**Hand-over after the customer visit**

The customer supplies handling units to machine builders, who bolt them into assembly and machine-tending cells. They want a six-axis collaborative robot arm with a conduit kit for three tool lines. Operators load parts beside it, so a fence is out. They plan 1,000 arms a year.

**Work**
- Payload 5 kg, with its centre up to 70 mm in front of the tool face. Reach 850 mm from the base axis to the tool face.
- Every axis turns 360° either way, at 180°/s.
- It returns to a taught point within ±0.2 mm.
- If the supply fails, the arm keeps its load up. A fitter must still be able to free an axis by hand.

**What it fits**
- Stand: closed top, 170 mm square, four M8 threads on a 132 mm circle and two 8 mm pins on the same circle, midway between bolts on opposite sides. The foot stays within that square.
- Tool face: ISO 9409-1-50-4-M6. Grippers plug into an eight-pin M8 socket and draw up to 0.5 A at 24 V.
- Supply: the builder's cabinet gives 48 V DC and at most 16 A. Typical use should be 200 W.
- Tool lines: two 6 mm air hoses and one 8 mm cable. They must be changeable without opening the arm.

**Surroundings and rules**
- Indoors, with dust and splashing coolant: IP54.
- ISO 10218-1, and the contact limits of ISO/TS 15066.

**Handling and service**
- At most 22 kg with the kit, since two people lift it onto the stand.
- Builders' fitters swap a joint on site with hand tools. The customer wants few kinds of spare joint on the shelf.

**Cost**
- Our build cost should stay under €7,000, with the kit and without the cabinet.

The designer's answer:

## What 850 mm asks of the joints

At the rated reach, the shoulder's worst lasting load is a level arm with the gripper pointing outward. The payload then hangs at 850 + 70 = 920 mm: 5 × 9.81 × 0.92 = 45 N m. The arm's own weight adds about 61 N m, an estimate to be weighed later. That makes 106 N m. I allow a peak of 150 N m for starting and stopping.

Wrist 1 has a lever of √(95² + 152²) = 179 mm, so 8.8 N m, plus about 2 N m for the wrist itself. Wrist 2 has 152 mm, or 7.5 N m of payload. The elbow's lever is 425 mm shorter than the shoulder's. The base axis carries no weight in torque, but its bearing takes the shoulder's moment as tilt.

## Six axes from two joints

| Choice | Taken | Alternative | Why it loses |
|---|---|---|---|
| Joint sizes | three large, three small | one size | 2.5 kg more in each wrist joint adds 2.5 × 9.81 × 2.55 m = 63 N m at the shoulder |
| | | six sizes | six housing dies and six spares; cost and shelf forbid it |
| Gear | strain wave | planetary | 3 arcmin of play is 0.74 mm at 850 mm |
| Wires | twist in hollow joints | slip rings | six more wearing units, for two turns of travel |
| Arms | bonded tubes | long castings | two large dies for 1,000 a year |
| Contact sensing | motor current | torque sensor in each joint | six sensors press on the cost |

Each joint is a T. The barrel holds the drive, and the branch bolts to a neighbouring joint or an arm tube. The links are 425 and 392.25 mm, and the wrist adds 94.65 mm, so the tool axis reaches 912 mm. The forearm steps 121.5 mm sideways from the upper arm, which leaves 121.5 − 43 − 37.5 = 41 mm between the tubes.

## Torque through one joint

180°/s is 30 rpm, and 30 × 101 = 3,030 rpm at the motor.

| N m at the joint | Large | Small |
|---|---|---|
| Lasting load | 106 | 10.8 |
| Motor: 1.4 or 0.42 × 101 × 0.8 | 113 | 34 |
| Gear, permitted average | 108 | 11 |
| Joint peak / gear peak | 150 / 157 | 28 / 28 |
| Brake slips | 172 | 27 |
| Gear, momentary | 284 | 54 |

The gear sets the rating in both sizes. Its crossed-roller bearing also carries the link. Its tilting capacity must be confirmed with the supplier.

The motor shaft is hollow and runs in two ball bearings, with a wave spring on the rear one. A thousand-line disc on the large one gives 4 × 1,000 × 101 = 404,000 steps a turn, or 0.013 mm at 850 mm. A tube through the shaft turns with the output. It guards the wires and carries a magnetic ring for the absolute angle.

## Keeping the load up without power

A spring-applied friction brake of this size needs about 315 N of spring, and a magnet to pull that back. I let a pin catch a four-armed star on the motor shaft instead. Its spring pushes with only 0.55 N, so a small solenoid can hold it down.

The star sits between two friction washers: 2 × 0.2 × 315 N × 14 mm = 1.76 N m, shimmed to 1.7. It slips before the gear is hurt. The star's own energy still goes into its arms, so the large star has open, springy points. I estimate up to 1,200 MPa there, against a yield of 1,450 MPa once the steel is hardened. That needs a test.

## Bolting joints that are full inside

No screwdriver reaches the coupling from within. The bolts are therefore preset in the neighbour. Their heads pass keyholes in the output flange, and a twist of 12° or 14° takes them home. An open spanner tightens them through the 5 or 4.4 mm joint gap.

Ten M4 at 2.4 N m give 2.4/(0.2 × 0.004) = 3,000 N each. Friction then holds 10 × 3,000 × 0.15 × 0.051 = 230 N m, above the brake's 172.

A split PTFE ring and a rubber ring close the gap afterwards. Foam gaskets close the caps.

## Arms that bend little

The upper tube is Ø86 × 4. At its bored ends 150 N m gives 150,000/17,980 = 8 MPa, so stiffness decides: a Ø60 × 4 tube would bend 3.1 times as far. The forearm is Ø75 × 2.5. End pieces are bonded in. Pins clock them, or a screw at the wrist end.

## Wires inside, hoses outside

A power pair and a bus pair run from board to board, and end at a small board behind the tool face that makes 24 V, 0.6 A. An 8 A fuse at the elbow guards the thinner wrist wires. The 16 A inlet sits in a notch of the foot, since the stand's top is closed.

The tool lines run in a Ø28.5 conduit. Its two holders have hinged lids and stand on steel bands, so the tubes need no holes for them.

## Materials and processes

| Pieces | Material | Process | What it asks of the shape |
|---|---|---|---|
| Housings, 3,000 of each size | A380 | die-cast, milled, painted | draft, even walls, 0.6 mm stock |
| Caps | PC-ABS | moulded | 2 mm wall, taper |
| Elbow adapter | A356 | gravity die-cast over a sand core | openings for the core |
| Foot, flanges, carriers, hubs, end rings | 6061-T6 | turned, milled | round forms |
| Arm tubes | 6061-T6 | sawn, bored | round seats at the ends |
| Motor shafts, brake pins | 42CrMo4 | turned | steps that fall toward the ends |
| Large stars; small stars | 42CrMo4; spring steel | laser-cut | flat, 2 mm |
| Cover plates | 5052-H32 | laser-cut, reamed | flat |
| Sliding rings; tube bearings | PTFE; acetal | turned | – |
| Bands, saddles, tool bracket | stainless 304 | laser-cut, rolled or bent | constant thickness |
| Gaskets | foam | die-cut | flat |

Gears, motors, bearings, seals, encoders, solenoids, connectors and conduit fittings are bought.

## Building and service

Each joint is built from its housing: seal and stator, shaft, carrier, slip clutch, gear and output, board, encoders, cover plate. The arm then grows from the foot outward, with the conduit's holders already on its tubes. Gap rings and caps follow, and the conduit comes last.

To swap a joint, the fitter opens caps, unplugs the wires, lifts the gap rings and loosens the bolts at both ends of the joint. Two kinds of spare cover all six axes.

## Check against the brief

| Target | Verdict |
|---|---|
| 5 kg at 850 mm, centre 70 mm out | missed as a lasting load with the kit, and to be tested: the sums give 106 of 108 N m, and 10.8 of 11 at wrist 1, but leave out the weight of the conduit kit and tool lines; its fitting and bracket alone add 0.27 × 9.81 × 0.14 = 0.4 N m at wrist 1. The gears' life is reckoned at less, 67 and 7.8 N m at 2,000 rpm, so the controller must keep each work cycle's mean torque within those, which costs time at full stretch. The miss stays open: a lasting full load needs stronger gears, or the customer must be asked whether this limit will do |
| Reach | met, 912 mm |
| ±360° | missed with the kit: wrist 3 is held to about ±135°, where the conduit fitting meets wrist 2, and the conduit limits other axes. Each bare axis has the range, but the stand blocks a full turn of the shoulder, and the wrist meets the upper arm before the elbow folds right back. I must ask the customer whether these ranges will do |
| 180°/s | to be tested under load: the motors are wound for 3,100 and 3,800 rpm, so the large ones have only 2% over the 3,030 needed, and get a faster winding if they fall short |
| ±0.2 mm | to be tested |
| Load held, freed by hand | holding at rest met, 172 and 27 N m against about 110 and 11, which leaves ample room for the kit's weight; catching a moving arm, and the stop on the buffer, to be tested; freed by pressing the plunger with the cap off, and the arm propped first, since the axis then drops |
| Stand, 170 mm square | met, Ø149 |
| Tool face; 0.5 A | met, but the kit's 3 mm bracket lies between face and gripper, whose screws, pin and centring must reach that much further: a question for the customer; 0.6 A |
| 48 V, 16 A; 200 W | met by planning each move within 16 A; 200 W to be tested |
| Tool lines | met; two 6 mm hoses and the 8 mm cable pass the fitting's 20 mm bore, and the conduit lifts out of its holders |
| IP54, safety standards | to be tested |
| 22 kg | met, 19.1 kg by estimate; the conduit and its lines come on top, but at about 2 m long they would need some 1.4 kg a metre to use up the 2.9 kg left |
| Joint swap, few spares | met: hand tools, two kinds |
| €7,000 | not costed; two joint sizes, current sensing and plain tubes serve it, but bought units, made pieces, assembly and the buffer must be priced before release |

Weak spots, and what they ask for:
- The torque margins are thin. Fully stretched with the gripper outward, the load hangs at 1.0 m and the shoulder needs about 110 N m. With 5 kg and the gripper outward, the controller therefore keeps the tool face within 850 mm of the base axis.
- If a failed supply or the stop button cut the motors at once, the star could turn up to 90° before the pin caught it. That is 0.9° at the shoulder, or 14 mm at the tool, and any slip comes on top. That can crush a hand, so the motors first stop the arm, within 1 s, and ease each star onto its pin; a quarter turn at 60 rpm takes 0.25 s. The stop's contactors open after 1.5 s. If the supply fails, a bought 48 V buffer in the cabinet, ahead of those contactors, feeds the motors for as long. That takes at most 48 × 16 × 1.5 = 1,152 J, so I choose 1.5 kJ, which leaves enough for the controller. The buffer goes out with each arm and adds to our cost. A fault that shuts off a drive board still lets its joint drop that far. If the cable between cabinet and arm breaks or is pulled out, the buffer can't help and all joints drop at once: shoulder, elbow and wrist 1 add up to 14 + 8 + 3 = 25 mm at the tool, before any slip. The contact forces must be measured for both cases too. The model below shows the arm without the cabinet's parts. Its notes still open the contactors after 0.5 s and don't ease the stars onto their pins, so they must be changed to this sequence. The arm can't be released until the stop on the buffer is tested and the speed cap is set.
- Gear friction blurs contact sensing by current. The safety control therefore caps the speed near people at what measured contact forces allow under ISO/TS 15066. Those forces are still to be measured; if the cap is too slow for the work, the joints need torque sensors, at more cost.

design.py (build123d, millimetres) builds the pieces and their assembly, and ends with product, the parts list, where each made piece names the folder of its shop programs. Part 1 of 4:

FILE: design.py
"""Six-axis collaborative arm, 5 kg at 850 mm, with a conduit kit for three tool lines.

Three large and three small joint modules make the arm. In a module's coordinates z is the joint's axis
and points to the cap, x runs along the branch, and the origin lies where the two cross.
"""

import math
from collections import defaultdict
from functools import cache

from build123d import *


# Axes
SHOULDER_HEIGHT = 89.2
UPPER_ARM = 425
FOREARM = 392.25
WRIST_OFFSET = 109.15  # wrist 2 beside the base axis
TOOL_REACH = 82.3  # wrist 2 axis to the tool face
JOINT_RANGE, JOINT_SPEED, GEAR_RATIO = 360, 180, 101

BASE_TURN, UPPER_ARM_RISE, FOREARM_RISE, WRIST_RISE, TOOL_DIP, TOOL_TURN = 10, 108, -27, 10, 41, 4

# Fits and threads
LEAD_IN = 0.4
PILOT_PLAY, COUPLING_PLAY, BOND_PLAY, PRESS = 0.03, 0.1, 0.06, 0.03  # on the diameter
BEARING_GRIP, BEARING_BOND, PIN_GRIP, DISC_PLAY, RUNNING_PLAY = 0.01, 0.025, 0.02, 0.02, 0.05  # on the diameter
CAM_GRIP, TUBE_GRIP, TUBE_PLAY = 0.04, 0.05, 0.1  # cam on its shaft; wire tube in its flange, and in its bearing before that is pressed in
PITCH = {2: 0.4, 3: 0.5, 4: 0.7, 5: 0.8, 6: 1, 8: 1, 12: 1}  # M8 and M12 are the connectors' fine threads
CLEARANCE = {2: 2.4, 3: 3.4, 4: 4.5, 5: 5.5, 6: 6.6}
CAST_STOCK, CORE_DRAFT, RIB_DRAFT = 0.6, 1.3, 2

# What both modules share
RIM_SLANT = 21
PILOT_HIGH, TUBE_BOSS_HIGH = 2, 3
PORT_BACK, PORT_SPOT_D, PORT_SUNK, PORT_TAP = 4, 6, 1, 5  # grease port behind a coupling face
GREASE_GROOVE, GREASE_SLANT, GREASE_MOUTH = 1, 10, 0.2  # the way on from there to the gear
RELIEF_D, RELIEF_LONG, RELIEF_OVER = 2.5, 6, 1.65  # valve opposite the grease inlet, over the back of the flange's rim
SEAL_LEAD_IN = (0.5, 1.2)  # on the shaft's nose, which enters its seal against the lip
GUIDE_PIN_D, GUIDE_PIN_LONG, GUIDE_PIN_DEEP = 3, 8, 6
RING_LEDGE, RING_BEAD, RING_THICK = 1.5, 1.6, 1
RING_FLOAT, RING_SQUEEZE, RING_STRETCH, RING_RUBBER = 0.5, 0.7, 0.9, 1.5
RING_STEP, RING_LIP, RING_PLAY, RING_CLEAR = 0.7, 0.6, 0.3, 0.3  # the sliding ring's lip runs on a step, clear of the bolts' washers
SCARF_ANGLE, SCARF_KERF = 30, 0.4
CAP_WALL, CAP_BEAD, CAP_BEAD_HIGH = 2, 1.5, 3.5
CAP_SCOOP, CAP_SOCKET_DEEP = 6.6, 1.5
BEVEL_ANGLE = 25  # round the flat of the large cap
PANEL_SPAN, PANEL_TOP = 70, 45  # raised back of the small cap
LABEL_WIDE, LABEL_TOP, LABEL_ROUND = 26, 33, 4  # the pad on it
GASKET_THICK, GASKET_SET, GASKET_WIDE, GASKET_REBATE = 2, 1.35, 3, 0.9
CARRIER_THICK, CARRIER_SPIGOT, CARRIER_LAND, CARRIER_TAP, PRELOAD_HIGH = 6, 1.2, 4.5, 7, 1.5
STATOR_LEDGE = 0.6  # the shoulder under the stator stands clear of the end windings
RACE_COLLAR, RACE_WEB = 3.3, 4  # walls of an outer race round and behind a short rigid ring
SHAFT_FLAT = 0.7  # depth of the flats that drive the cam and the clutch plates
STAR_ARMS, STAR_THICK, STAR_ROOT, STAR_TIP, STAR_GAP = 4, 2, 8, 4, 0.5
POINT_ROOT, POINT_TIP, POINT_BLEND = 27, 2, 12  # the large star's points: widths at the axis and the tip, radius between two
FRAME_FOOT, FRAME_APEX, FRAME_WIDE, FRAME_FOOT_R, FRAME_APEX_R = 13, 36, 15, 2.5, 1  # the window in each point
DISH_R, DISH_OUT, DISH_ASIDE = 6, 45, 5.8  # the faces that strike the pin
FRICTION_THICK, WAVE_PRESS = 0.5, 0.15
SLEEVE_OVER, SLEEVE_FLANGE, CLUTCH_SHIM, CLUTCH_PLATE = 1.5, 1, 0.5, 1
CLUTCH_FITTED, CLUTCH_FREE = 2.5, 5  # heights of the clutch spring
STAR_OVER = SLEEVE_OVER + CLUTCH_SHIM + CLUTCH_FITTED + CLUTCH_PLATE + FRICTION_THICK  # above the carrier
PIN_D, PIN_LONG, PIN_BORE, PIN_STEM_D, PIN_STEM, PIN_STROKE, PIN_SPRING_FITTED = 8, 10, 3.6, 3, 3, 2.5, 7.5
PIN_SPRING_D, PIN_SPRING_WIRE, PIN_SPRING_COILS, PIN_SPRING_FREE = 3.2, 0.25, 14, 12.5
PIN_SHOULDER = STAR_OVER - STAR_GAP
PIN_TOP, PIN_FLOOR = PIN_SHOULDER + PIN_STEM, PIN_SHOULDER - PIN_LONG - 0.3
PIN_BUSH_D, PIN_BUSH_COLLAR, PIN_BUSH_FLOOR, PIN_VENT = 11, 13, 1, 2
POST_AF, POST_STUD, POST_HIGH, SHORT_POST = 5.5, 6, 12, 5
BOARD_THICK, PLATE_THICK = 1.6, 1.5
TUBE_OVER, TUBE_BEARING_HIGH, TUBE_BEARING_LIP = 2.5, 4, 1  # above the cover plate's underside
PLATE_SIDE = 78  # large cover plate
SPUR_BACK = 3.5  # its spur between the bays of encoder head and solenoid ends short of the edge
SOLENOID_SIZE, SOLENOID_SCREWS = (11, 14, 16), [(0, -5), (0, 5)]
SOLENOID_PITCH, SOLENOID_LEAD, SOLENOID_OHMS, PLUNGER_PROUD = 2.5, 2, 16, 0.5
HEAD_SIZE, HEAD_OVERLAP, BRACKET_THICK = (11, 20, 9.5), 3.5, 3
HEAD_SCREWS, BRACKET_SCREWS = [(2, -7), (2, 7)], [(-1.5, -3), (-1.5, 3)]
HUB_LOW, HUB_SCREW, SHAFT_OVER, SHIM_THICK, DISC_OVER, DISC_SPIGOT = 0.4, 2.8, 4.8, 0.2, 6.1, 0.6  # above the board
DISC_THICK, LINE_PITCH = 0.18, 0.178  # both code wheels have the pitch that the one head is made for
MAGNET_OVER, MAGNET_HIGH = 7.5, 2.8
READER_SIZE, READER_SCREWS, READER_HOLE = (5, 14, 4.5), [(0, -4.5), (0, 4.5)], 2.2
SIGNAL_PLUG = (5, 4, 11)
BUS_PLUG, BUS_PITCH, BUS_WIRE = (5, 4.5, 7.5), 2, 1
MINUS_SLEEVE = 6  # over the 4.8 spade; the 6.3 spade of the plus is as wide as the foot


class Module:
    """The sizes of one joint module, and the levels along its axis that follow from them."""

    def __init__(self, **sizes):
        self.__dict__.update(sizes)
        self.branch_r = self.r - 0.5
        self.flange_back = self.flange_rim - self.out
        self.gear_face = self.seat - self.gear_long
        self.race_face = self.gear_face + self.ring_wide + 0.5
        self.floor = self.seat + 3.5
        self.cam_low = self.gear_face + 1.5
        self.cam_top = self.cam_low + self.ring_wide + 1
        self.nose_seal_z = self.gear_face + 1 - self.nose_seal[2]
        self.seal_z = self.hub_low + 1.2
        self.datum_r = self.seal[0] / 2 + 1.4
        self.front_z = self.seal_z + self.seal[2] + 0.3
        self.hub_top = self.front_z + self.front[2]
        self.rotor_z = self.stack_z - 2
        self.deck = self.sleeve_top + CARRIER_THICK
        self.rear_top = self.deck - 1.5 - PRELOAD_HIGH
        self.star_z = self.deck + STAR_OVER
        self.star_r, self.star_bore = self.pin_r - PIN_STEM_D / 2 - STAR_GAP, self.rear[0] + 0.2
        self.clip_z = self.star_z + STAR_THICK + FRICTION_THICK + CLUTCH_PLATE
        self.shim_z = self.deck + SLEEVE_OVER
        self.flat_z = self.shim_z + CLUTCH_FITTED - CLUTCH_SHIM
        self.end_d = self.rear[0] - RUNNING_PLAY  # bearing and brake sleeve slide over the shaft's end to their seat
        self.end_flat = self.rear[0] / 2 - SHAFT_FLAT
        self.disc_bore = self.rear[0] + 3
        self.journal = self.tube[0] - 0.5  # both ends of the wire tube
        self.plate_bore = self.tube[0] + 3
        self.boss_r = self.tube[0] / 2 + 2.5
        self.bush_bore, self.bush_seat = self.tube[1] - 0.5, self.tube[1] + 1
        self.board_z = self.deck + POST_HIGH
        self.board_top = self.board_z + BOARD_THICK
        self.plate_z = self.board_top + POST_HIGH
        self.plate_top = self.plate_z + PLATE_THICK
        self.boss_end = -self.out - PILOT_HIGH - TUBE_BOSS_HIGH
        self.head_r = self.disc_r - HEAD_OVERLAP + HEAD_SIZE[0] / 2
        self.reader_x = self.magnet_r + 0.5 + READER_SIZE[0] / 2
        self.bolt_tap = self.bolt_long - self.flange_rim + 1
        self.front_seat = self.front[1] + BEARING_BOND  # bonded, since the cam thrusts either way
        self.ring_hole = self.bolt + 0.4
        self.gear_tap = self.race_face + self.gear_screw_long - self.seat + 1.1
        # Of the places round a coupling, the grease port takes the first and the guide pin the one opposite.
        self.bolt_angles = [a for a in spaced(self.bolts + 2) if a % 180]


def spaced(count, start=0):
    return [start + k * 360 / count for k in range(count)]


# "rated" is the lasting torque: the lesser of motor x 101 x 0.8 (113 and 34 N m) and the gear's permitted average (108 and 11 N m).
# Stretched with 5 kg, the shoulder takes 106 N m. The gears' life is reckoned at 67 and 7.8 N m and 2000 rpm, as the mean of a work cycle.
LARGE = Module(
    name="Large", rated=108, peak=150,
    r=58, out=68, branch=68, end=-60, rim=36.5, blend=10,
    cap_top=63.5, cap_slant=6, cap_taper=2, cap_round=4, cap_bevel=12,
    bolt=4, bolts=10, bolt_r=51, bolt_long=12, washer=(9, 0.8), pilot_r=46, flange_rim=3, twist=12,
    grease_r=29, grease_d=2, grease_wide=3, relief_r=27, lines=1000,
    gear_r=55, gear_long=36, seat=-23, pitch_r=31.75, ring_r=42.5, ring_wide=10, brim=3, short_ring=False,
    gear_screw_r=51, gear_screw_long=35, gear_screws=spaced(12, 15),
    ring_screw_r=38.5, ring_screw_long=16, ring_screws=spaced(12, 15),
    hub_r=22, hub_low=-32, seal=(25, 32, 4), nose_seal=(20, 26, 4), front=(25, 37, 7), rear=(20, 32, 7),
    cam_d=23, tube=(14, 11), clip=(19, 1.2), clutch_d=36, clutch_newtons=315, magnet_r=10,
    stator_r=35, gap_r=25.5, stack=20, stack_z=-13.5, coil=5, rotor_d=40, sleeve_wall=3, sleeve_top=14, coil_groove=None,
    window=(56, 42, -6), carrier_screw_r=40.5, carrier_screws=[60, 120, 240, 300],
    ribs=[60, 90, 120, 240, 270, 300], wall_ribs=[*range(60, 121, 15), *range(240, 301, 15)], boss_draft=0.8,
    board_r=53.5, board_flat=41, notch=(45, -6, 15), lane_x=50,
    bay=(30, 58, 8), reader_bay=(3, 23, 30),  # in the cover plate: x, width, corner; x from, x to, y
    eye=(17.5, 180, 12),  # radius, angle, diameter; set out from the middle to leave the tube bearing's seat whole
    post_r=49.5, posts={45: POST_HIGH, 135: SHORT_POST, 225: SHORT_POST, 315: POST_HIGH},
    star_steel="alloy steel 42CrMo4", pin_r=44, pin_angle=208, disc_r=30, head_angle=180, hub_screw_angle=128,
    wire=2.2, phase_wire=1.8, phase_y=[5.5, 8.5, 11.5], power_pitch=5, motor_pitch=4, power_plug=(10, 7.5, 10), motor_plug=(13, 6, 10),
    plugs={"motor": (39, 21, 0), "branch power": (43, -16, 0), "branch bus": (38, -24, 0), "centre power": (38, 4, 90),
           "centre bus": (38, -6, 90), "wrist feed": (33.5, -14, 90), "reader": (13, 36, 0), "head": (-44, 0, 90)},
)
SMALL = Module(
    name="Small", rated=11, peak=28,
    r=37.5, out=48.65, branch=46, end=-42, rim=23.5, blend=8,
    cap_top=55, cap_slant=0, cap_taper=2, cap_round=11, cap_bevel=0,
    bolt=3, bolts=8, bolt_r=32, bolt_long=8, washer=(6.4, 0.5), pilot_r=28, flange_rim=2.25, twist=14,
    grease_r=15.5, grease_d=1.5, grease_wide=2.5, relief_r=14, lines=500,
    gear_r=35, gear_long=23.5, seat=-19, pitch_r=17.8, ring_r=25, ring_wide=6, brim=2.5, short_ring=True,
    gear_screw_r=32, gear_screw_long=25, gear_screws=spaced(8),
    ring_screw_r=22, ring_screw_long=12, ring_screws=spaced(8, 22.5),
    hub_r=15.5, hub_low=-24, seal=(17, 23, 3), nose_seal=(13, 19, 3), front=(17, 26, 5), rear=(15, 24, 5),
    cam_d=15, tube=(10, 7.5), clip=(14.3, 1), clutch_d=23, clutch_newtons=70, magnet_r=8,
    stator_r=25, gap_r=17.5, stack=14, stack_z=-10.5, coil=4, rotor_d=26, sleeve_wall=2.5, sleeve_top=9, coil_groove=(36, 48),
    window=(28, 26, -5), carrier_screw_r=29.5, carrier_screws=spaced(4, 45),
    ribs=[], wall_ribs=[], boss_draft=1.8,
    board_r=33.5, board_flat=None, notch=(27.5, -4, 10.5), lane_x=31,
    bay=(16, 40, 3), reader_bay=(-8, 10.5, 15.5),
    eye=(14, 190, 10),
    post_r=29, posts={60: SHORT_POST, 180: SHORT_POST, 300: SHORT_POST},
    star_steel="spring steel", pin_r=24, pin_angle=245, disc_r=16, head_angle=120, hub_screw_angle=166,
    wire=1.5, phase_wire=1.4, phase_y=[4, 6, 8], power_pitch=2.5, motor_pitch=2.5, power_plug=(6, 5, 7.5), motor_plug=(8.5, 5, 7.5),
    plugs={"motor": (22.5, 15, 0), "branch power": (26, -11, 0), "branch bus": (20, -16.5, 0), "centre power": (21, 4, 90),
           "centre bus": (21, -3.5, 90), "reader": (6.5, 21, 0), "head": (-14.7, 25.5, 30)},
)

# Base: four M8 on a circle of 132, two locating holes
BASE_D, BASE_PLATE, BASE_FLOOR = 149, 12, 3
BASE_LAND, BASE_LAND_WIDE, BASE_LAND_ROUND = 17, 66, 10  # the raised lands between the pairs of bolts
BASE_HIGH = SHOULDER_HEIGHT - LARGE.out
BASE_BOLT_R, BASE_BOLT_HOLE, BASE_BOLTS, BASE_PIN_D, BASE_PINS = 66, 8.5, spaced(4, 45), 8, spaced(2, 90)
INLET_ANGLE, INLET_R, INLET_WIDE, INLET_HIGH, INLET_THREAD = 195, 55, 28, 10.5, 12

# Upper arm
UPPER_TUBE_D, UPPER_TUBE_WALL, UPPER_FLANGE_THICK = 86, 4, 3.5
SPIGOT_LONG, SPIGOT_WALL = 20, 2.5
UPPER_SEAT_R, FOREARM_SEAT_R, SEAT_PAST, BOND_LINE = 39.5, 35.5, 1, 0.1  # both tubes' ends are bored H8, past their h8 spigots
UPPER_NECK, UPPER_SPIGOT, UPPER_HUB, UPPER_BORE = 5, 30, 7, 55
KEY_IN, KEY_PROUD, KEYWAY_WIDE, KEYWAY_DEEP, KEYWAY_LONG = 3.5, 1.1, 3.02, 1.2, 6  # a pin in each spigot clocks its tube
UPPER_SHOULDER = UPPER_FLANGE_THICK + UPPER_NECK
UPPER_TUBE_LONG = UPPER_ARM - 2 * (LARGE.branch + UPPER_SHOULDER)

# Elbow adapter: round sections that fan about the line where its two faces meet (angle, gap to that line, diameter)
ELBOW_DROP = LARGE.branch + SMALL.out + SMALL.branch - WRIST_OFFSET
ELBOW_MOUTH = 64
ELBOW_ROWS = [(0, 6, 116), (15, 6.5, 113), (30, 8, 106), (45, 10.5, 96), (60, 13, 87), (75, 15, 80), (90, 15.5, 76)]
ELBOW_WALL, ELBOW_FLANGE, MOUTH_BORE_R, MOUTH_SCREW_R, MOUTH_SCREWS, MOUTH_TAP = 4, 14, 23.5, 28.5, spaced(8, 22.5), 8.2
THROAT_HOLE_D, THROAT_HOLE_X, THROAT_HOLE_DEEP = 3, 60.5, 17.5  # blind hole beside the grease port
THROAT_SPOT_D, THROAT_SPOT_DEEP = 4, 15.8  # its spot face
ELBOW_PORT_SUNK = 1.8  # the grease screw's seat lies under the cast skin, which falls away toward the throat

# Forearm
FOREARM_TUBE_D, FOREARM_TUBE_WALL, FOREARM_TUBE_LONG = 75, 2.5, 272
ELBOW_COLLAR, ELBOW_WEB, WRIST_GROOVE, LOCK_SCREW_IN, LOCK_HOLE = 1.5, 9, 5, 10, 3.2
WRIST_WALL = 4
WRIST_NECK = FOREARM - SMALL.branch - ELBOW_MOUTH - ELBOW_COLLAR - FOREARM_TUBE_LONG

# Tool flange: ISO 9409-1-50-4-M6
TOOL_LONG = TOOL_REACH - SMALL.out
TOOL_SPIGOT_D, TOOL_SPIGOT_LONG, TOOL_RECESS_D, TOOL_RECESS_DEEP = 63, 6.5, 31.5, 6.5
TOOL_BOLT_R, TOOL_BOLTS, TOOL_TAP, TOOL_PIN_D, TOOL_PIN_DEEP = 25, spaced(4, 45), 9.5, 6, 6.5
TOOL_POCKET, TOOL_WELL_R, TOOL_WELL = 19, 18.5, 25
TOOL_SEAM, TOOL_SEAM_WIDE, TOOL_SEAM_DEEP = 8, 0.5, 0.3
TOOL_BOARD_R, TOOL_BOARD_SCREW_R, TOOL_BOARD_SCREWS, TOOL_BOARD_TAP = 26.5, 22.5, [90, 180, 270], 5.5
TOOL_PLUG = (6, 5, 7.5)  # it passes the connector's core hole
TOOL_PLUGS = {"Power plug": (0, -2.6), "Bus plug": (0, 2.9), "Tool plug": (13, 0)}  # the harness ends as on a drive board
OUTLET_BACK, OUTLET_FLAT_X, OUTLET_FLAT_WIDE, OUTLET_THREAD = 14.5, 35, 14, 8

# Conduit kit
CONDUIT_D = 28.5  # over the corrugations
UPPER_BAND_AT, FOREARM_BAND_AT = 208, 202  # from shoulder and elbow
BAND_WIDE, BAND_THICK, LINER_THICK, BAND_GAP = 20, 0.8, 1.5, 6
LOOP_THICK, LOOP_REACH, LOOP_TOE, LOOP_SLANT = 1, 17, 4.5, 45  # from its rivets to the eye, and to its ends
LOOP_PARTING = 0.05  # between its two ends, which lie one on the other
LOOP_WINDOW, WINDOW_BEFORE, WINDOW_PAST = 10, 2.5, 7.5  # for the screw: its width, and how far it runs on at both ends of the eye
TRUNNION_D, TRUNNION_PLAY, TRUNNION_SEAT, LOCK_SPAN = 10, 0.1, 3, 26  # the screw head's seat over the axis; between the two axes
EYE_R = (TRUNNION_D + TRUNNION_PLAY) / 2
SADDLE_THICK, SADDLE_WIDE, SADDLE_FOOT_ANGLE, SADDLE_TOE = 2, 52, 54, 5.5
SADDLE_TOP = {UPPER_TUBE_D: 60.5, FOREARM_TUBE_D: 51.5}  # from the tube's axis
RIVET_D, RIVET_HOLE, RIVET_SPOTS, HOLDER_SCREWS = 3, 3.3, [-5, 5], [-13, 13]
HOLDER_D, HOLDER_BORE, HOLDER_WIDE, HOLDER_HIGH, HOLDER_FOOT, KIT_SEAM = 54, 46, 23, 33, 38, 0.2
HINGE_Y, HINGE_R, HINGE_PIN, HINGE_BLOCK, KNUCKLE_WIDE, LID_OPENS = 28, 3.5, 3, 15, 13, 90
LATCH_AT, TOWER_R, TOWER_FOOT, LATCH_PIN = (-29.5, 10), 2.3, 8, 2.5  # the latch's pivot, from the ring's middle
LATCH_WIDE, LATCH_THICK, LATCH_REACH, LATCH_BAR, LATCH_OPENS, NOSE_HIGH = 29, 6, 11, 6, 153, 5
LID_SLOT, LID_SLOTS, LID_SLOT_ANGLE = (3, 10, 4), [-5, 0, 5], 45
SWIVEL_D, SWIVEL_BODY, SWIVEL_DISC, SWIVEL_HIGH, SWIVEL_NECK, SWIVEL_PLATE = 58, 12.5, 3.5, 22.5, 46, (62, 52, 4)
SWIVEL_HUB, SWIVEL_COLLAR, SWIVEL_UNDER, SWIVEL_DECK = 39, 2, 4.5, 3
SWIVEL_EAR, SWIVEL_EAR_HIGH, SWIVEL_TURN = 13, 9, -22
SWIVEL_SCREWS = [(x, y) for x in (-24, 24) for y in (-19, 19)]
BRACKET_ARM, BRACKET_END_D, TOOL_BRACKET_THICK, FITTING_THREAD = 86, 46, 3, 25
BRACKET_BLEND = 20
FITTING_D, FITTING_NIPPLE, FITTING_LONG, FITTING_UNION, FITTING_FLUTES = 44, 22, 76, 6, 12
BOLT_SLEEVE = (6.4, 9, 5)  # keeps the bolts from bottoming until a tool's flange takes its place


# ---------------------------------------------------------------- features

UP = (Align.CENTER, Align.CENTER, Align.MIN)
DOWN = (Align.CENTER, Align.CENTER, Align.MAX)


def tan(angle):
    return math.tan(math.radians(angle))


def polar(r, angle):
    return (r * math.cos(math.radians(angle)), r * math.sin(math.radians(angle)))


def around(r, angles, z=0):
    """Places on a circle about z, each with its x pointing outward."""
    return [Rot(0, 0, a) * Pos(r, 0, z) for a in angles]


def slanted(z, angle):
    """The plane through z on the axis that rises toward the branch."""
    return Plane(Location((0, 0, z), (0, -angle, 0)))


def chamfered(points):
    """A run of (r, z) points; a third number is the chamfer of that corner."""
    run = []
    for k, (r, z, *size) in enumerate(points):
        for other in (points[k - 1], points[(k + 1) % len(points)]) if size else ():
            share = size[0] / math.dist((r, z), other[:2])
            run.append((r + (other[0] - r) * share, z + (other[1] - z) * share))
        if not size:
            run.append((r, z))
    return run


def section(points):
    """The half section of a round piece, for revolving about z."""
    with BuildSketch(Plane.XZ) as sketch:
        with BuildLine():
            Polyline(*chamfered(points), close=True)
        make_face()
    return sketch.sketch


def annulus(bore, outside, low, high):
    return [(bore / 2, low), (outside / 2, low), (outside / 2, high), (bore / 2, high)]


def turned(points):
    with BuildPart() as piece:
        revolve(section(points), Axis.Z)
    return piece.part


def drill(places, d, deep):
    """Holes that run from each place down its z."""
    with Locations(*places):
        Cylinder(d / 2, deep, align=DOWN, mode=Mode.SUBTRACT)


def tap(places, d, deep):
    """Blind threads, with the core hole two pitches deeper."""
    drill(places, d - PITCH[d], deep + 2 * PITCH[d])
    drill(places, d, deep)


def ream(places, d, deep):
    drill(places, round(d - 0.2, 1), deep + 1)
    drill(places, d, deep)


FLIP = Rot(180, 0, 0)
OUTWARD = Rot(0, 90, 0)


def port(m, sunk=PORT_SUNK):
    """The seat of the grease screw, behind a coupling face whose z points out of the piece."""
    return Pos(m.r - sunk, 0, -PORT_BACK) * OUTWARD


def coupling_holes(m, face, sunk=PORT_SUNK):
    """Threads of the coupling bolts, the guide pin's hole, and the grease port with its passage to the face.

    The three ports beside the arm tubes meet no gear; they end blind and take no grease.
    """
    tap([face * p for p in around(m.bolt_r, m.bolt_angles)], m.bolt, m.bolt_tap)
    ream([face * Pos(-m.bolt_r, 0, 0)], GUIDE_PIN_D - PIN_GRIP, GUIDE_PIN_DEEP)
    drill([face * port(m, sunk) * Pos(0, 0, 6)], PORT_SPOT_D, 6)
    tap([face * port(m, sunk)], 3, PORT_TAP)
    drill([face * Pos(m.bolt_r, 0, 0)], 2, PORT_BACK)


def keyholes(m):
    """Bolt heads pass the wide ends, and the piece is twisted home until the guide pin meets the end of its groove."""
    with BuildSketch() as sketch:
        for angle, wide in [*((a, CLEARANCE[m.bolt]) for a in m.bolt_angles), (180, GUIDE_PIN_D + 0.1)]:
            with BuildLine(mode=Mode.PRIVATE):
                arc = CenterArc((0, 0), m.bolt_r, angle, m.twist)
            SlotArc(arc, wide)
        with Locations(*[polar(m.bolt_r, a + m.twist) for a in m.bolt_angles]):
            Circle(m.washer[0] / 2 + 0.3)
    return sketch.sketch


def rib(r0, r1, wide, top, deep, draft=RIB_DRAFT):
    """A radial bar with round ends and draft, hanging from its top face."""
    with BuildPart() as bar:
        with BuildSketch(Plane.XY.offset(top)):
            with Locations(((r0 + r1) / 2, 0)):
                SlotCenterToCenter(r1 - r0, wide)
        extrude(amount=-deep, taper=-draft)
    return bar.part


def board_outline(m):
    """The outline of carrier and board, with the notch where the wires come up from the branch."""
    x, y0, y1 = m.notch
    with BuildSketch() as sketch:
        Circle(m.board_r)
        if m.board_flat:
            Rectangle(3 * m.r, 2 * m.board_flat, mode=Mode.INTERSECT)
        with Locations((x + 10, (y0 + y1) / 2)):
            RectangleRounded(20, y1 - y0, 3.5, mode=Mode.SUBTRACT)
    return sketch.sketch


# ---------------------------------------------------------------- housing


@cache
def housing_skin(m):
    """Barrel and branch with the blend between them, both longer than the housing."""
    with BuildPart() as skin:
        Cylinder(m.r, 2 * m.r + 30, rotation=(0, 0, 180))
        with BuildSketch(Plane.YZ):
            Circle(m.branch_r)
        extrude(amount=m.r + 15)
        fillet([e for e in skin.edges() if e.geom_type == GeomType.BSPLINE], m.blend)
    return skin.part


@cache
def cap_end_core(m):
    """The room under the cap: stator sleeve, bearing hub, and the ribbed gap between sleeve and barrel."""
    top, far = m.sleeve_top + CAST_STOCK, m.r + 30
    sleeve, wall = m.stator_r + m.sleeve_wall, m.r - 2 - (m.r - m.floor) * tan(CORE_DRAFT)
    bore, seat, lip = m.stator_r - 0.5, m.front[1] / 2 - 0.4, m.seal[1] / 2 - 0.4
    with BuildPart() as core:
        revolve(section([(0, top), (sleeve, top), (sleeve + (top - m.floor) * tan(CORE_DRAFT), m.floor, 1), (wall, m.floor, 1),
                         (wall + (far - m.floor) * tan(CORE_DRAFT), far), (0, far)]), Axis.Z)
        bars = [(m.gear_screws, rib(m.gear_screw_r - 0.5 if m.ribs else m.stator_r, m.r, 2 * m.bolt + 0.5, m.seat + m.gear_tap + 3.6, 16)),
                (m.carrier_screws, rib(m.stator_r, m.carrier_screw_r if m.ribs else m.r, 6.5, top, 40)),
                (m.ribs, rib(m.stator_r, m.r, 1.6, m.floor + 18, 20)),
                (m.wall_ribs, rib(m.r - 6, m.r, 1.6, m.rim - 13, 45))]
        for angles, bar in bars:
            for angle in angles:
                add(Rot(0, 0, angle) * bar, mode=Mode.SUBTRACT)
        revolve(section([(0, m.hub_low), (m.seal[0] / 2 + 0.8, m.hub_low), (m.seal[0] / 2 + 1, m.seal_z + 0.4), (lip - 0.3, m.seal_z + 0.4),
                         (lip, m.front_z + 0.4), (seat - 0.4, m.front_z + 0.4), (seat, m.hub_top), (m.hub_r, m.hub_top), (m.hub_r + 1, m.floor, 0.8),
                         (bore - 0.8, m.floor, 0.8), (bore, top), (0, top)]), Axis.Z)
        with BuildSketch(Plane.XY.offset(top)):  # way out for the motor leads
            with Locations((m.stator_r + 0.5, m.phase_y[1])):
                Rectangle(9, m.phase_y[2] - m.phase_y[0] + 4)
        extrude(amount=m.stack_z + m.stack + 0.5 - top, taper=4)
        with BuildSketch(slanted(m.rim, RIM_SLANT)):
            Rectangle(2 * far, 2 * far)
        extrude(amount=far, dir=(0, 0, 1))
        chamfer([e for e in core.edges().filter_by(GeomType.ELLIPSE) if e.length > m.r], LEAD_IN)  # inner edge of the rim
    return core.part


@cache
def output_end_core(m):
    """The gear's pocket, with a raised land for the flexspline's brim."""
    end, land, far = m.end - CAST_STOCK, m.seat - CAST_STOCK, m.r + 30
    with BuildPart() as core:
        revolve(section([(0, m.hub_low), (m.hub_r - 0.3, m.hub_low), (m.hub_r + 0.2, m.seat + 0.4, 0.8), (m.ring_r, m.seat + 0.4), (m.ring_r + 1, land),
                         (m.gear_r - 1.2, land), (m.gear_r - 0.3, end), (far, end), (far, -far), (0, -far)]), Axis.Z)
    return core.part


def branch_face(m):
    """The branch's coupling face: z out of the housing, x toward the cap and the grease port."""
    return Plane((m.branch, 0, 0), (0, 0, 1), (1, 0, 0)).location


@cache
def branch_core(m):
    """The room in the branch, between the bolt bosses, and the wire window through the barrel."""
    face, deep, (wide, high, low) = branch_face(m), m.branch - 0.46 * m.r, m.window
    mouth = Plane(face).offset(CAST_STOCK)
    boss = rib(m.pilot_r + m.bolt - 0.6, m.r, 2 * m.bolt, CAST_STOCK, deep + 2, m.boss_draft)
    with BuildPart() as core:
        with BuildSketch(mouth):
            Circle(m.branch_r - 2.3)
        extrude(amount=-deep, taper=CORE_DRAFT)
        for angle in spaced(m.bolts + 2):
            add(face * Rot(0, 0, angle) * boss, mode=Mode.SUBTRACT)
        Cylinder(m.r, 3 * m.r, rotation=(0, 0, 180), mode=Mode.SUBTRACT)
        with BuildSketch(mouth):
            with Locations((low + high / 2, 0)):
                RectangleRounded(high, wide, high / 3)
        extrude(amount=m.notch[0] + 1.5 - m.branch - CAST_STOCK, taper=RIB_DRAFT)
        with BuildSketch(mouth):
            Rectangle(2 * m.r + 2, 2 * m.r + 2)
        extrude(amount=30)
    return core.part


@cache
def housing_casting(m):
    skin, cores = housing_skin(m), (cap_end_core(m), output_end_core(m), branch_core(m))
    with BuildPart() as casting:
        add(skin)
        for core in cores:
            add(core, mode=Mode.SUBTRACT)
    return casting.part


def housing(m):
    casting, face, ledge = housing_casting(m), branch_face(m), m.end + RING_LEDGE
    with BuildPart() as piece:
        add(casting)
        # Gear bore and seat, end face, and the ledge of the flat ring
        revolve(section([(m.ring_r, m.seat), (m.gear_r, m.seat), (m.gear_r, m.end, LEAD_IN), (m.r - RING_THICK, m.end), (m.r - RING_THICK, ledge),
                         (m.r + 12, ledge), (m.r + 12, m.end - 2), (m.ring_r, m.end - 2)]), Axis.Z, mode=Mode.SUBTRACT)
        # Seats of seal, front bearing and stator, and the carrier's face
        revolve(section([(0, m.seal_z), (m.seal[1] / 2, m.seal_z), (m.seal[1] / 2, m.front_z, 0.3), (m.front_seat / 2, m.front_z),
                         (m.front_seat / 2, m.hub_top, LEAD_IN), (m.hub_r, m.hub_top), (m.hub_r, m.stack_z), (m.stator_r + BOND_PLAY / 2, m.stack_z),
                         (m.stator_r + BOND_PLAY / 2, m.sleeve_top, LEAD_IN), (m.carrier_screw_r + CARRIER_LAND, m.sleeve_top),
                         (m.carrier_screw_r + CARRIER_LAND, m.sleeve_top + 2), (0, m.sleeve_top + 2)]), Axis.Z, mode=Mode.SUBTRACT)
        drill([Pos(0, 0, m.stack_z)], 2 * (m.stator_r - STATOR_LEDGE), m.coil)  # room round the lower end winding
        drill([Pos(0, 0, m.seal_z)], 2 * m.datum_r, m.seal_z - m.hub_low)  # cut with the gear bore, to carry its axis to the other end
        # Branch face, and the pilot bore across its bosses
        drill([face * Pos(0, 0, 2)], 3 * m.r, 2)
        drill([face], 2 * m.pilot_r, PILOT_HIGH + 0.5)
        coupling_holes(m, face)
        tap([p * FLIP for p in around(m.gear_screw_r, m.gear_screws, m.seat)], m.bolt, m.gear_tap)
        tap(around(m.carrier_screw_r, m.carrier_screws, m.sleeve_top), 3, CARRIER_TAP)
    return piece.part


def make_large_housing():
    return housing(LARGE)


def make_small_housing():
    return housing(SMALL)


# ---------------------------------------------------------------- cap and seals


def cap_rim(m):
    return m.rim + (GASKET_SET - GASKET_REBATE) / polar(1, RIM_SLANT)[0]


def oval(r, z, slant):
    """Where a slanted plane cuts a cylinder of radius r."""
    with BuildSketch(slanted(z, slant)) as sketch:
        Ellipse(r / polar(1, slant)[0], r) if slant else Circle(r)
    return sketch.sketch


def dome(m, inset):
    """A tapering wall under a flat; on the large cap a broad bevel lies between the two."""
    wall, top = m.r - m.cap_taper - inset, m.cap_top - inset
    flat = m.r - m.cap_taper - m.cap_bevel - inset * tan(BEVEL_ANGLE / 2)
    rows = [(wall, top - (wall - flat) * tan(BEVEL_ANGLE)), (flat, top)] if m.cap_bevel else [(wall, top)]
    with BuildPart() as body:
        loft([oval(m.r + 0.3 - inset, cap_rim(m), RIM_SLANT), *(oval(r, z, m.cap_slant) for r, z in rows)], ruled=True)
        corners = body.edges().filter_by(lambda e: e.is_closed).sort_by(SortBy.LENGTH)[:-1]
        fillet(corners, m.cap_round - inset)
    return body.part


def label_pad(m):
    with BuildPart() as pad:
        with BuildSketch(Plane.YZ) as sketch:
            Trapezoid(LABEL_WIDE, LABEL_TOP, 90 - RIB_DRAFT, align=(Align.CENTER, Align.MIN))
            fillet(sketch.vertices().group_by(Axis.Y)[-1], LABEL_ROUND)
        extrude(amount=-m.r - 2)
        revolve(section([(m.r - 4, 0), (m.r + 1.5, 0), (m.r - 0.2, PANEL_TOP), (m.r - 4, PANEL_TOP)]), Axis.Z, mode=Mode.INTERSECT)
    return pad.part


@cache
def cap_outside(m):
    """The dome with its bead, and a scoop for each screw."""
    shell = dome(m, 0)
    scoops = [Rot(0, 0, a) * FLIP * rib(m.post_r, m.r + 5, CAP_SCOOP, -(m.plate_top + high + CAP_WALL), 12) for a, high in m.posts.items()]
    with BuildPart() as body:
        add(shell)
        if not m.cap_slant:
            back = section([(m.r - 6, 0), (m.r + 0.9, 0), (m.r - 0.8, PANEL_TOP), (m.r - 6, PANEL_TOP + 6)])
            revolve(Rot(0, 0, 180 - PANEL_SPAN / 2) * back, Axis.Z, PANEL_SPAN)
            add(label_pad(m))
            split(bisect_by=slanted(cap_rim(m), RIM_SLANT))
        loft([oval(m.r + CAP_BEAD, cap_rim(m), RIM_SLANT), oval(m.r + CAP_BEAD - 0.3, cap_rim(m) + CAP_BEAD_HIGH, RIM_SLANT)], ruled=True)
        add(scoops, mode=Mode.SUBTRACT)
    return body.part


@cache
def cap_inside(m):
    """The room in the cap, with the gasket's rebate in the bead. Each screw boss has a socket that centres on its post."""
    room, ledge = dome(m, CAP_WALL), cap_rim(m) + GASKET_REBATE / polar(1, RIM_SLANT)[0]
    bosses = [Rot(0, 0, a) * FLIP * rib(m.post_r, m.r + 5, CAP_SCOOP + 3.4, CAP_SOCKET_DEEP - m.plate_top - high, 16) for a, high in m.posts.items()]
    with BuildPart() as body:
        add(room)
        add(bosses, mode=Mode.SUBTRACT)
        loft([oval(m.r + 0.4, cap_rim(m), RIM_SLANT), oval(m.r + 0.3, ledge, RIM_SLANT)], ruled=True)
        with Locations(*[(*polar(m.post_r, a), m.plate_top + high) for a, high in m.posts.items()]):
            Cone(CAP_SCOOP / 2 + 0.2, CAP_SCOOP / 2, CAP_SOCKET_DEEP + 0.5, align=DOWN)
            Cylinder(CLEARANCE[3] / 2, CAP_WALL, align=UP)
    return body.part


def cap(m):
    outside, inside = cap_outside(m), cap_inside(m)
    with BuildPart() as piece:
        add(outside)
        add(inside, mode=Mode.SUBTRACT)
    return piece.part


def make_large_cap():
    return cap(LARGE)


def make_small_cap():
    return cap(SMALL)


def gasket(m):
    with BuildPart() as piece:
        with BuildSketch():
            Ellipse(m.r / polar(1, RIM_SLANT)[0], m.r)
            Ellipse((m.r - GASKET_WIDE) / polar(1, RIM_SLANT)[0], m.r - GASKET_WIDE, mode=Mode.SUBTRACT)
        extrude(amount=GASKET_THICK)
    return piece.part


def make_large_gasket():
    return gasket(LARGE)


def make_small_gasket():
    return gasket(SMALL)


def flat_ring_wide(m):
    return m.end + RING_LEDGE - m.flange_back - RING_BEAD


def sliding_ring_section(m):
    """It covers the coupling bolts. The flat ring presses its bead on the output flange, and its lip centres it on the step there."""
    bore, high, ledge = m.bolt_r + m.washer[0] / 2 + RING_CLEAR, m.end - m.flange_back - RING_FLOAT, m.r - RING_THICK
    lip = ledge + RING_PLAY / 2
    return [(lip, -RING_LIP), (m.r, -RING_LIP), (m.r, RING_BEAD), (ledge, RING_BEAD), (ledge, high), (bore, high), (bore, 0), (lip, 0)]


def sliding_ring(m):
    """Split by a scarf, so that it is wrapped into the gap once the bolts are tight. The flat ring draws it shut on its step, lap on lap."""
    with BuildPart() as piece:
        revolve(section(sliding_ring_section(m)), Axis.Z)
        with Locations(polar(m.r, SCARF_ANGLE)):
            Box(SCARF_KERF, m.r / 2, m.r, mode=Mode.SUBTRACT)
    return piece.part


def make_large_sliding_ring():
    return sliding_ring(LARGE)


def make_small_sliding_ring():
    return sliding_ring(SMALL)


def flat_ring(m):
    """Drawn as moulded. It is stretched over the sliding ring and the housing's ledge, and squeezed between their shoulders."""
    bore = 2 * (m.r - RING_THICK) - RING_STRETCH
    return turned(annulus(bore, bore + 2 * RING_RUBBER, -RING_SQUEEZE / 2, flat_ring_wide(m) + RING_SQUEEZE / 2))


def make_large_flat_ring():
    return flat_ring(LARGE)


def make_small_flat_ring():
    return flat_ring(SMALL)


# ---------------------------------------------------------------- drive


def output_flange_section(m):
    pilot, spigot, tube = m.pilot_r - COUPLING_PLAY / 2, m.pitch_r + 0.5 - PILOT_PLAY / 2, m.journal / 2
    front, top, seal, nose = -m.out - PILOT_HIGH, m.gear_face + 1, m.nose_seal[1] / 2, m.nose_seal[0] / 2 + 1
    ledge, step = m.r - RING_THICK, m.flange_back - RING_STEP
    return [(m.bush_seat / 2, m.boss_end, LEAD_IN), (m.boss_r, m.boss_end, LEAD_IN), (m.boss_r, front), (pilot, front, LEAD_IN), (pilot, -m.out),
            (m.r, -m.out, 0.3), (m.r, step), (ledge, step), (ledge, m.flange_back), (m.ring_r, m.flange_back), (m.ring_r, m.gear_face, LEAD_IN), (spigot, m.gear_face),
            (spigot, top, 0.3), (seal, top, LEAD_IN), (seal, m.nose_seal_z), (nose, m.nose_seal_z), (nose, m.nose_seal_z - 1),
            (tube, m.nose_seal_z - 1, LEAD_IN), (tube, m.boss_end + 1), (m.bush_seat / 2, m.boss_end + 1)]


def grease_groove(m):
    """The radii of its two ends."""
    return m.pilot_r + m.grease_wide / 2, m.bolt_r


def grease_holes(m):
    """Place and depth: one hole slants in from the groove, the other rises from it to the wave bearing and the teeth."""
    mouth, top, run = -m.out - GREASE_MOUTH, m.gear_face + 1, m.pilot_r - m.grease_r
    return [(Pos(m.pilot_r, 0, mouth) * Rot(0, 90 + GREASE_SLANT, 0) * Pos(0, 0, 0.5), run + 1),
            (Pos(m.grease_r, 0, top), round(top - mouth - run * tan(GREASE_SLANT) + 0.5, 1))]


def relief_seat(m):
    return around(m.ring_r, [180], m.flange_back + RELIEF_OVER)[0] * OUTWARD


def relief_holes(m):
    """Place and depth: air and spare grease leave the gear by these and the valve, into the joint's gap, before a seal feels 0.3 bar."""
    top = m.gear_face + 1
    return [(relief_seat(m), m.ring_r - m.relief_r + 0.5), (Pos(-m.relief_r, 0, top), round(top - m.flange_back - RELIEF_OVER + 0.5, 1))]


def output_flange(m):
    slots, (inner, outer) = keyholes(m), grease_groove(m)
    with BuildPart() as piece:
        revolve(section(output_flange_section(m)), Axis.Z)
        extrude(Pos(0, 0, -m.out) * slots, m.flange_rim, dir=(0, 0, 1), mode=Mode.SUBTRACT)
        drill(around(m.ring_screw_r, m.ring_screws, m.gear_face), m.ring_hole, 15)
        with BuildSketch(Plane.XY.offset(-m.out)):  # grease groove: the neighbour's face covers it, and its port feeds it
            with Locations(((inner + outer) / 2, 0)):
                SlotCenterToCenter(outer - inner, m.grease_wide)
        extrude(amount=GREASE_GROOVE, mode=Mode.SUBTRACT)
        ream([relief_seat(m)], RELIEF_D - PIN_GRIP, RELIEF_LONG)
        for place, deep in grease_holes(m) + relief_holes(m):
            drill([place], m.grease_d, deep)
    return piece.part


def make_large_output_flange():
    return output_flange(LARGE)


def make_small_output_flange():
    return output_flange(SMALL)


def wire_tube_section(m):
    """It shields the wires and carries the output angle up to the magnet ring. It is pressed into the flange, and its top runs in the tube bearing."""
    outer, inner, seat, journal = m.tube[0] / 2, m.tube[1] / 2, (m.journal + TUBE_GRIP) / 2, m.journal / 2
    low, step, top = m.boss_end + 1, m.board_top + MAGNET_OVER, m.plate_z + TUBE_OVER
    return [(inner, low), (seat, low, 0.3), (seat, m.nose_seal_z), (outer, m.nose_seal_z), (outer, step), (journal, step), (journal, top, 0.3), (inner, top)]


def make_large_wire_tube():
    return turned(wire_tube_section(LARGE))


def make_small_wire_tube():
    return turned(wire_tube_section(SMALL))


def tube_bearing_section(m):
    """It holds the wire tube in the plate that carries the angle reader. Its lip keeps the wires off the tube's edge."""
    bore, seat, lip = (m.journal + TUBE_PLAY) / 2, (m.plate_bore + PRESS) / 2, TUBE_BEARING_HIGH - TUBE_BEARING_LIP
    return [(bore, -TUBE_BEARING_LIP, 0.3), (seat + 1, -TUBE_BEARING_LIP), (seat + 1, 0), (seat, 0), (seat, TUBE_BEARING_HIGH, 0.5),
            (m.tube[1] / 2, TUBE_BEARING_HIGH, 0.5), (m.tube[1] / 2, lip), (bore, lip)]


def make_large_tube_bearing():
    return turned(tube_bearing_section(LARGE))


def make_small_tube_bearing():
    return turned(tube_bearing_section(SMALL))


def shaft_section(m):
    """From the nose: seal land, cam seat, front journal, rotor seat, rear journal, and the end for clutch and encoder."""
    bore, nose, cam, front, rear = m.tube[0] / 2 + 0.5, m.nose_seal[0] / 2, (m.cam_d + CAM_GRIP) / 2, (m.front[0] + BEARING_GRIP) / 2, (m.rear[0] + BEARING_GRIP) / 2
    low, top, seat, seat_top = m.nose_seal_z - 0.3, m.board_top + SHAFT_OVER, (m.rotor_d - BOND_PLAY) / 2, m.rotor_z + m.stack + 3
    return [(nose - SEAL_LEAD_IN[0], low), (nose, low + SEAL_LEAD_IN[1]), (nose, m.cam_low), (cam, m.cam_low, LEAD_IN), (cam, m.cam_top), (front, m.cam_top, LEAD_IN),
            (front, m.hub_top), (front + 1.4, m.hub_top), (front + 1.4, m.rotor_z - 1.2), (seat + 1.2, m.rotor_z - 1.2), (seat + 1.2, m.rotor_z),
            (seat, m.rotor_z), (seat, seat_top, LEAD_IN), (rear + 1.4, seat_top), (rear + 1.4, m.rear_top - m.rear[2]),
            (rear, m.rear_top - m.rear[2]), (rear, m.shim_z), (m.end_d / 2, m.shim_z), (m.end_d / 2, top, LEAD_IN), (bore, top), (bore, low)]


def motor_shaft(m):
    with BuildPart() as piece:
        revolve(section(shaft_section(m)), Axis.Z)
        revolve(section(annulus(m.clip[0], 2 * m.rear[0], m.clip_z - 0.1, m.clip_z + m.clip[1])), Axis.Z, mode=Mode.SUBTRACT)  # DIN 471 groove
        with Locations((m.cam_d / 2 - SHAFT_FLAT, 0, m.cam_low)):
            Box(3, m.cam_d, m.ring_wide, align=(Align.MIN, Align.CENTER, Align.MIN), mode=Mode.SUBTRACT)
        with Locations((m.end_flat, 0, m.flat_z)):
            Box(3, m.end_d, m.plate_z, align=(Align.MIN, Align.CENTER, Align.MIN), mode=Mode.SUBTRACT)
    return piece.part


def make_large_motor_shaft():
    return motor_shaft(LARGE)


def make_small_motor_shaft():
    return motor_shaft(SMALL)


def carrier_section(m):
    seat, low, spigot, skirt = m.rear[1] / 2, m.rear_top - m.rear[2], m.stator_r + (BOND_PLAY - PILOT_PLAY) / 2, m.sleeve_top - CARRIER_SPIGOT
    return [(seat, low, LEAD_IN), (seat + 3, low, LEAD_IN), (seat + 3, skirt), (spigot, skirt, 0.3), (spigot, m.sleeve_top), (m.board_r, m.sleeve_top),
            (m.board_r, m.deck), (seat - 2.2, m.deck), (seat - 2.2, m.rear_top + PRELOAD_HIGH), (seat, m.rear_top + PRELOAD_HIGH)]


def carrier(m):
    outline = board_outline(m)
    with BuildPart() as piece:
        revolve(section(carrier_section(m)), Axis.Z)
        extrude(outline, m.deck + 1, mode=Mode.INTERSECT)
        if m.coil_groove:  # room over the upper end winding
            revolve(section(annulus(*m.coil_groove, m.sleeve_top - CARRIER_SPIGOT, m.sleeve_top)), Axis.Z, mode=Mode.SUBTRACT)
        drill(around(m.carrier_screw_r, m.carrier_screws, m.deck), CLEARANCE[3], 10)
        drill(around(m.post_r, m.posts, m.deck), 3, 10)  # tapped through
        drill(around(m.pin_r, [m.pin_angle], m.deck), PIN_BUSH_D, 10)  # reamed seat of the pin bush
    return piece.part


def make_large_bearing_carrier():
    return carrier(LARGE)


def make_small_bearing_carrier():
    return carrier(SMALL)

# ---------------------------------------------------------------- brake

# On the shaft lie sleeve, shim, spring, clutch plate, washer, star, washer, clutch plate and circlip. The washers run dry, at a friction of 0.2.
# The shim (0.1 to 1) is chosen for a measured slip of 1.7 and 0.27 N m, which is 172 and 27 N m at the joint.
# Weight and payload ask 106 and 11 N m there, and in a stop the gears bear 284 and 54 N m.


def brake_sleeve_section(m):
    bore, neck, top = (m.rear[0] + BEARING_GRIP - PRESS) / 2, m.rear[0] / 2 + 1.4, m.shim_z
    return [(bore, m.rear_top, 0.3), (neck, m.rear_top), (neck, top - SLEEVE_FLANGE), (m.clutch_d / 2, top - SLEEVE_FLANGE), (m.clutch_d / 2, top), (bore, top)]


def make_large_brake_sleeve():
    return turned(brake_sleeve_section(LARGE))


def make_small_brake_sleeve():
    return turned(brake_sleeve_section(SMALL))


def clutch_plate(m):
    """The flat in its bore keeps it turning with the shaft, so that only the washers slip."""
    with BuildPart() as piece:
        with BuildSketch():
            Circle(m.clutch_d / 2)
            Circle(m.rear[0] / 2 + 0.1, mode=Mode.SUBTRACT)
            with Locations((m.end_flat + 0.1, 0)):
                Rectangle(1, m.rear[0] / 2, align=(Align.MIN, Align.CENTER))
        extrude(amount=CLUTCH_PLATE)
    return piece.part


def make_large_clutch_plate():
    return clutch_plate(LARGE)


def make_small_clutch_plate():
    return clutch_plate(SMALL)


def make_large_brake_star():
    """Its points pass the pin's stem, and strike its body with a dished face when that is up.

    The clutch can't take the star's own 0.4 J at full speed. So each point is an open frame, and the whole star springs:
    700 to 1200 MPa, in steel that yields at 1450.
    """
    m = LARGE
    with BuildPart() as piece:
        with BuildSketch() as outline:
            with PolarLocations(0, STAR_ARMS):
                Polygon((0, -POINT_ROOT / 2), (m.star_r, -POINT_TIP / 2), (m.star_r, POINT_TIP / 2), (0, POINT_ROOT / 2), align=None)
            fillet([v for v in outline.vertices() if Vector(v).length < m.clutch_d / 2], POINT_BLEND)
            with PolarLocations(0, STAR_ARMS), Locations((DISH_OUT, -DISH_ASIDE), (DISH_OUT, DISH_ASIDE)):
                Circle(DISH_R, mode=Mode.SUBTRACT)
            Circle(m.star_bore / 2, mode=Mode.SUBTRACT)
        extrude(amount=STAR_THICK)
        with BuildSketch() as windows:
            with PolarLocations(0, STAR_ARMS):
                Polygon((FRAME_FOOT, -FRAME_WIDE / 2), (FRAME_APEX, 0), (FRAME_FOOT, FRAME_WIDE / 2), align=None)
            fillet([v for v in windows.vertices() if Vector(v).length > m.clutch_d / 2], FRAME_APEX_R)
            fillet([v for v in windows.vertices() if Vector(v).length < m.clutch_d / 2], FRAME_FOOT_R)
        extrude(amount=STAR_THICK, mode=Mode.SUBTRACT)
    return piece.part


def make_small_brake_star():
    """Its arms pass the pin's stem, and strike its body when that is up. They taper, so that they spring under the blow."""
    m = SMALL
    hub = m.clutch_d / 2 + 0.5
    with BuildPart() as piece:
        with BuildSketch() as sketch:
            Circle(hub)
            with PolarLocations(0, STAR_ARMS):
                Polygon((hub - 1, -STAR_ROOT / 2), (m.star_r, -STAR_TIP / 2), (m.star_r, STAR_TIP / 2), (hub - 1, STAR_ROOT / 2), align=None)
            fillet([v for v in sketch.vertices() if Vector(v).length < hub + 1], 3)
            Circle(m.star_bore / 2, mode=Mode.SUBTRACT)
        extrude(amount=STAR_THICK)
    return piece.part


def brake_pin_section():
    """Heights above the carrier, pressed down. The spring stands in its bore; the plunger only touches its stem."""
    r, low, roof = (PIN_D - RUNNING_PLAY) / 2, PIN_SHOULDER - PIN_LONG, PIN_FLOOR + PIN_SPRING_FITTED
    return [(PIN_BORE / 2, low), (r, low, LEAD_IN), (r, PIN_SHOULDER, 0.3), (PIN_STEM_D / 2, PIN_SHOULDER, STAR_GAP), (PIN_STEM_D / 2, PIN_TOP), (0, PIN_TOP),
            (0, roof), (PIN_BORE / 2, roof)]


def make_brake_pin():
    return turned(brake_pin_section())


def pin_bush_section():
    """A vented cup in the carrier. It guides the pin right up to the star, over 7 mm when the pin is up."""
    seat, low = (PIN_BUSH_D + PRESS) / 2, PIN_FLOOR - PIN_BUSH_FLOOR
    return [(PIN_VENT / 2, low), (seat, low, LEAD_IN), (seat, 0), (PIN_BUSH_COLLAR / 2, 0), (PIN_BUSH_COLLAR / 2, PIN_SHOULDER, 0.3),
            (PIN_D / 2, PIN_SHOULDER, 0.2), (PIN_D / 2, PIN_FLOOR), (PIN_VENT / 2, PIN_FLOOR)]


def make_pin_bush():
    return turned(pin_bush_section())


# ---------------------------------------------------------------- encoders, board, cover plate


def encoder_hub_section(m):
    """Heights above the board. The lip rests on the shim at the shaft's end; the spigot centres the disc."""
    bore, outer, lip, spigot = (m.end_d + DISC_PLAY) / 2, m.rear[0] / 2 + 4, m.tube[0] / 2 + 0.6, (m.disc_bore - DISC_PLAY) / 2
    return [(bore, HUB_LOW, LEAD_IN), (outer, HUB_LOW), (outer, DISC_OVER), (spigot, DISC_OVER), (spigot, DISC_OVER + DISC_SPIGOT, 0.3),
            (lip, DISC_OVER + DISC_SPIGOT), (lip, SHAFT_OVER + SHIM_THICK), (bore, SHAFT_OVER + SHIM_THICK)]


def hub_screw(m):
    return Pos(m.rear[0] / 2 + 4, 0, HUB_SCREW) * OUTWARD


def encoder_hub(m):
    with BuildPart() as piece:
        revolve(section(encoder_hub_section(m)), Axis.Z)
        drill([hub_screw(m)], 3, 6)  # tapped through
    return piece.part


def make_large_encoder_hub():
    return encoder_hub(LARGE)


def make_small_encoder_hub():
    return encoder_hub(SMALL)


def make_encoder_bracket():
    with BuildPart() as piece:
        with BuildSketch():
            RectangleRounded(*HEAD_SIZE[:2], 1.5)
            with Locations(*HEAD_SCREWS, *BRACKET_SCREWS):
                Circle(1, mode=Mode.SUBTRACT)  # M2, tapped through
        extrude(amount=BRACKET_THICK)
    return piece.part


def head_place(m):
    return around(m.head_r, [m.head_angle])[0]


def pin_place(m):
    return around(m.pin_r, [m.pin_angle])[0]


def board_holes(m):
    """Place and diameter: posts, plunger, and the screws of solenoid and encoder bracket."""
    return [*((p, 3.2) for p in around(m.post_r, m.posts)), (pin_place(m), 3),
            *((pin_place(m) * Pos(*s), 2.2) for s in SOLENOID_SCREWS), *((head_place(m) * Pos(*s), 2.2) for s in BRACKET_SCREWS)]


def drive_board(m):
    outline = board_outline(m)
    with BuildPart() as piece:
        extrude(outline, BOARD_THICK)
        Hole(m.rear[0] / 2 + 1)
        for place, d in board_holes(m):
            with Locations(place):
                Hole(d / 2)
    return piece.part


def make_large_drive_board():
    return drive_board(LARGE)


def make_small_drive_board():
    return drive_board(SMALL)


def cover_plate(m):
    with BuildPart() as piece:
        with BuildSketch():
            if m.board_flat:
                RectangleRounded(PLATE_SIDE, PLATE_SIDE, 4)
                with Locations(*around(m.post_r - 17, [135, 225])):  # spring tongues, set in to leave a web
                    SlotOverall(12, 6.5, mode=Mode.SUBTRACT)
                with Locations(*around(m.post_r - 19, [135, 225])):
                    SlotOverall(13, 3.5)
                with Locations(*around(m.post_r - 22, [135, 225])):
                    Rectangle(4, 8)
                with Locations((-PLATE_SIDE / 2, -HEAD_SIZE[1] / 2)):
                    Rectangle(2 * SPUR_BACK, HEAD_SIZE[1] / 2, mode=Mode.SUBTRACT)
            else:
                Circle(m.board_r - 1)
            with Locations((m.bay[0] + 15, 0)):  # bay for the plugs of harness and motor
                RectangleRounded(30, *m.bay[1:], mode=Mode.SUBTRACT)
            left, right, near = m.reader_bay
            with Locations(((left + right) / 2, near + 15)):  # bay for the angle reader's plug
                RectangleRounded(right - left, 30, 2, mode=Mode.SUBTRACT)
            for place, (long, wide, _) in ((head_place(m), HEAD_SIZE), (pin_place(m), SOLENOID_SIZE)):
                with Locations(place * Pos(10, 0)):
                    RectangleRounded(long + 21.5, wide + 1.5, 1, mode=Mode.SUBTRACT)
            Circle(m.plate_bore / 2, mode=Mode.SUBTRACT)  # reamed seat of the tube bearing
            with Locations(polar(*m.eye[:2])):
                Circle(m.eye[2] / 2, mode=Mode.SUBTRACT)
            with Locations(*[(m.reader_x + x, y) for x, y in READER_SCREWS]):
                Circle(READER_HOLE / 2, mode=Mode.SUBTRACT)
            with Locations(*around(m.post_r, m.posts)):
                Circle(CLEARANCE[3] / 2, mode=Mode.SUBTRACT)
        extrude(amount=PLATE_THICK)
    return piece.part


def make_large_cover_plate():
    return cover_plate(LARGE)


def make_small_cover_plate():
    return cover_plate(SMALL)


# ---------------------------------------------------------------- base, arms, tool flange


def base_section():
    m = LARGE
    return [(0, 0), (BASE_D / 2, 0, 0.5), (BASE_D / 2, BASE_LAND, 0.8), (m.r, BASE_LAND), (m.r, BASE_HIGH, LEAD_IN),
            (m.pilot_r, BASE_HIGH, LEAD_IN), (m.pilot_r, BASE_FLOOR), (0, BASE_FLOOR)]


BASE_FACE = Pos(0, 0, BASE_HIGH)
INLET = around(INLET_R, [INLET_ANGLE], INLET_HIGH)[0] * OUTWARD


def make_base_plate():
    with BuildPart() as piece:
        revolve(section(base_section()), Axis.Z)
        with BuildSketch(Plane.XY.offset(BASE_PLATE)) as seats:  # seats of the bolts, on both sides of the lands
            Rectangle(2 * BASE_D, 2 * BASE_D)
            Rectangle(BASE_LAND_WIDE, 2 * BASE_D, mode=Mode.SUBTRACT)
            Circle(LARGE.r, mode=Mode.SUBTRACT)
            fillet([v for v in seats.vertices() if 1 < abs(v.Y) < LARGE.r], BASE_LAND_ROUND)
        extrude(amount=BASE_LAND - BASE_PLATE, mode=Mode.SUBTRACT)
        with BuildSketch():  # notch for the supply connector
            with Locations(*around(INLET_R + 20, [INLET_ANGLE])):
                RectangleRounded(40, INLET_WIDE, 5.5)
        extrude(amount=BASE_HIGH, mode=Mode.SUBTRACT)
        coupling_holes(LARGE, BASE_FACE)
        drill(around(BASE_BOLT_R, BASE_BOLTS, BASE_PLATE), BASE_BOLT_HOLE, BASE_PLATE)
        drill(around(BASE_BOLT_R, BASE_PINS, BASE_LAND), BASE_PIN_D, BASE_LAND)
        drill([INLET], INLET_THREAD, 14)  # tapped through
    return piece.part
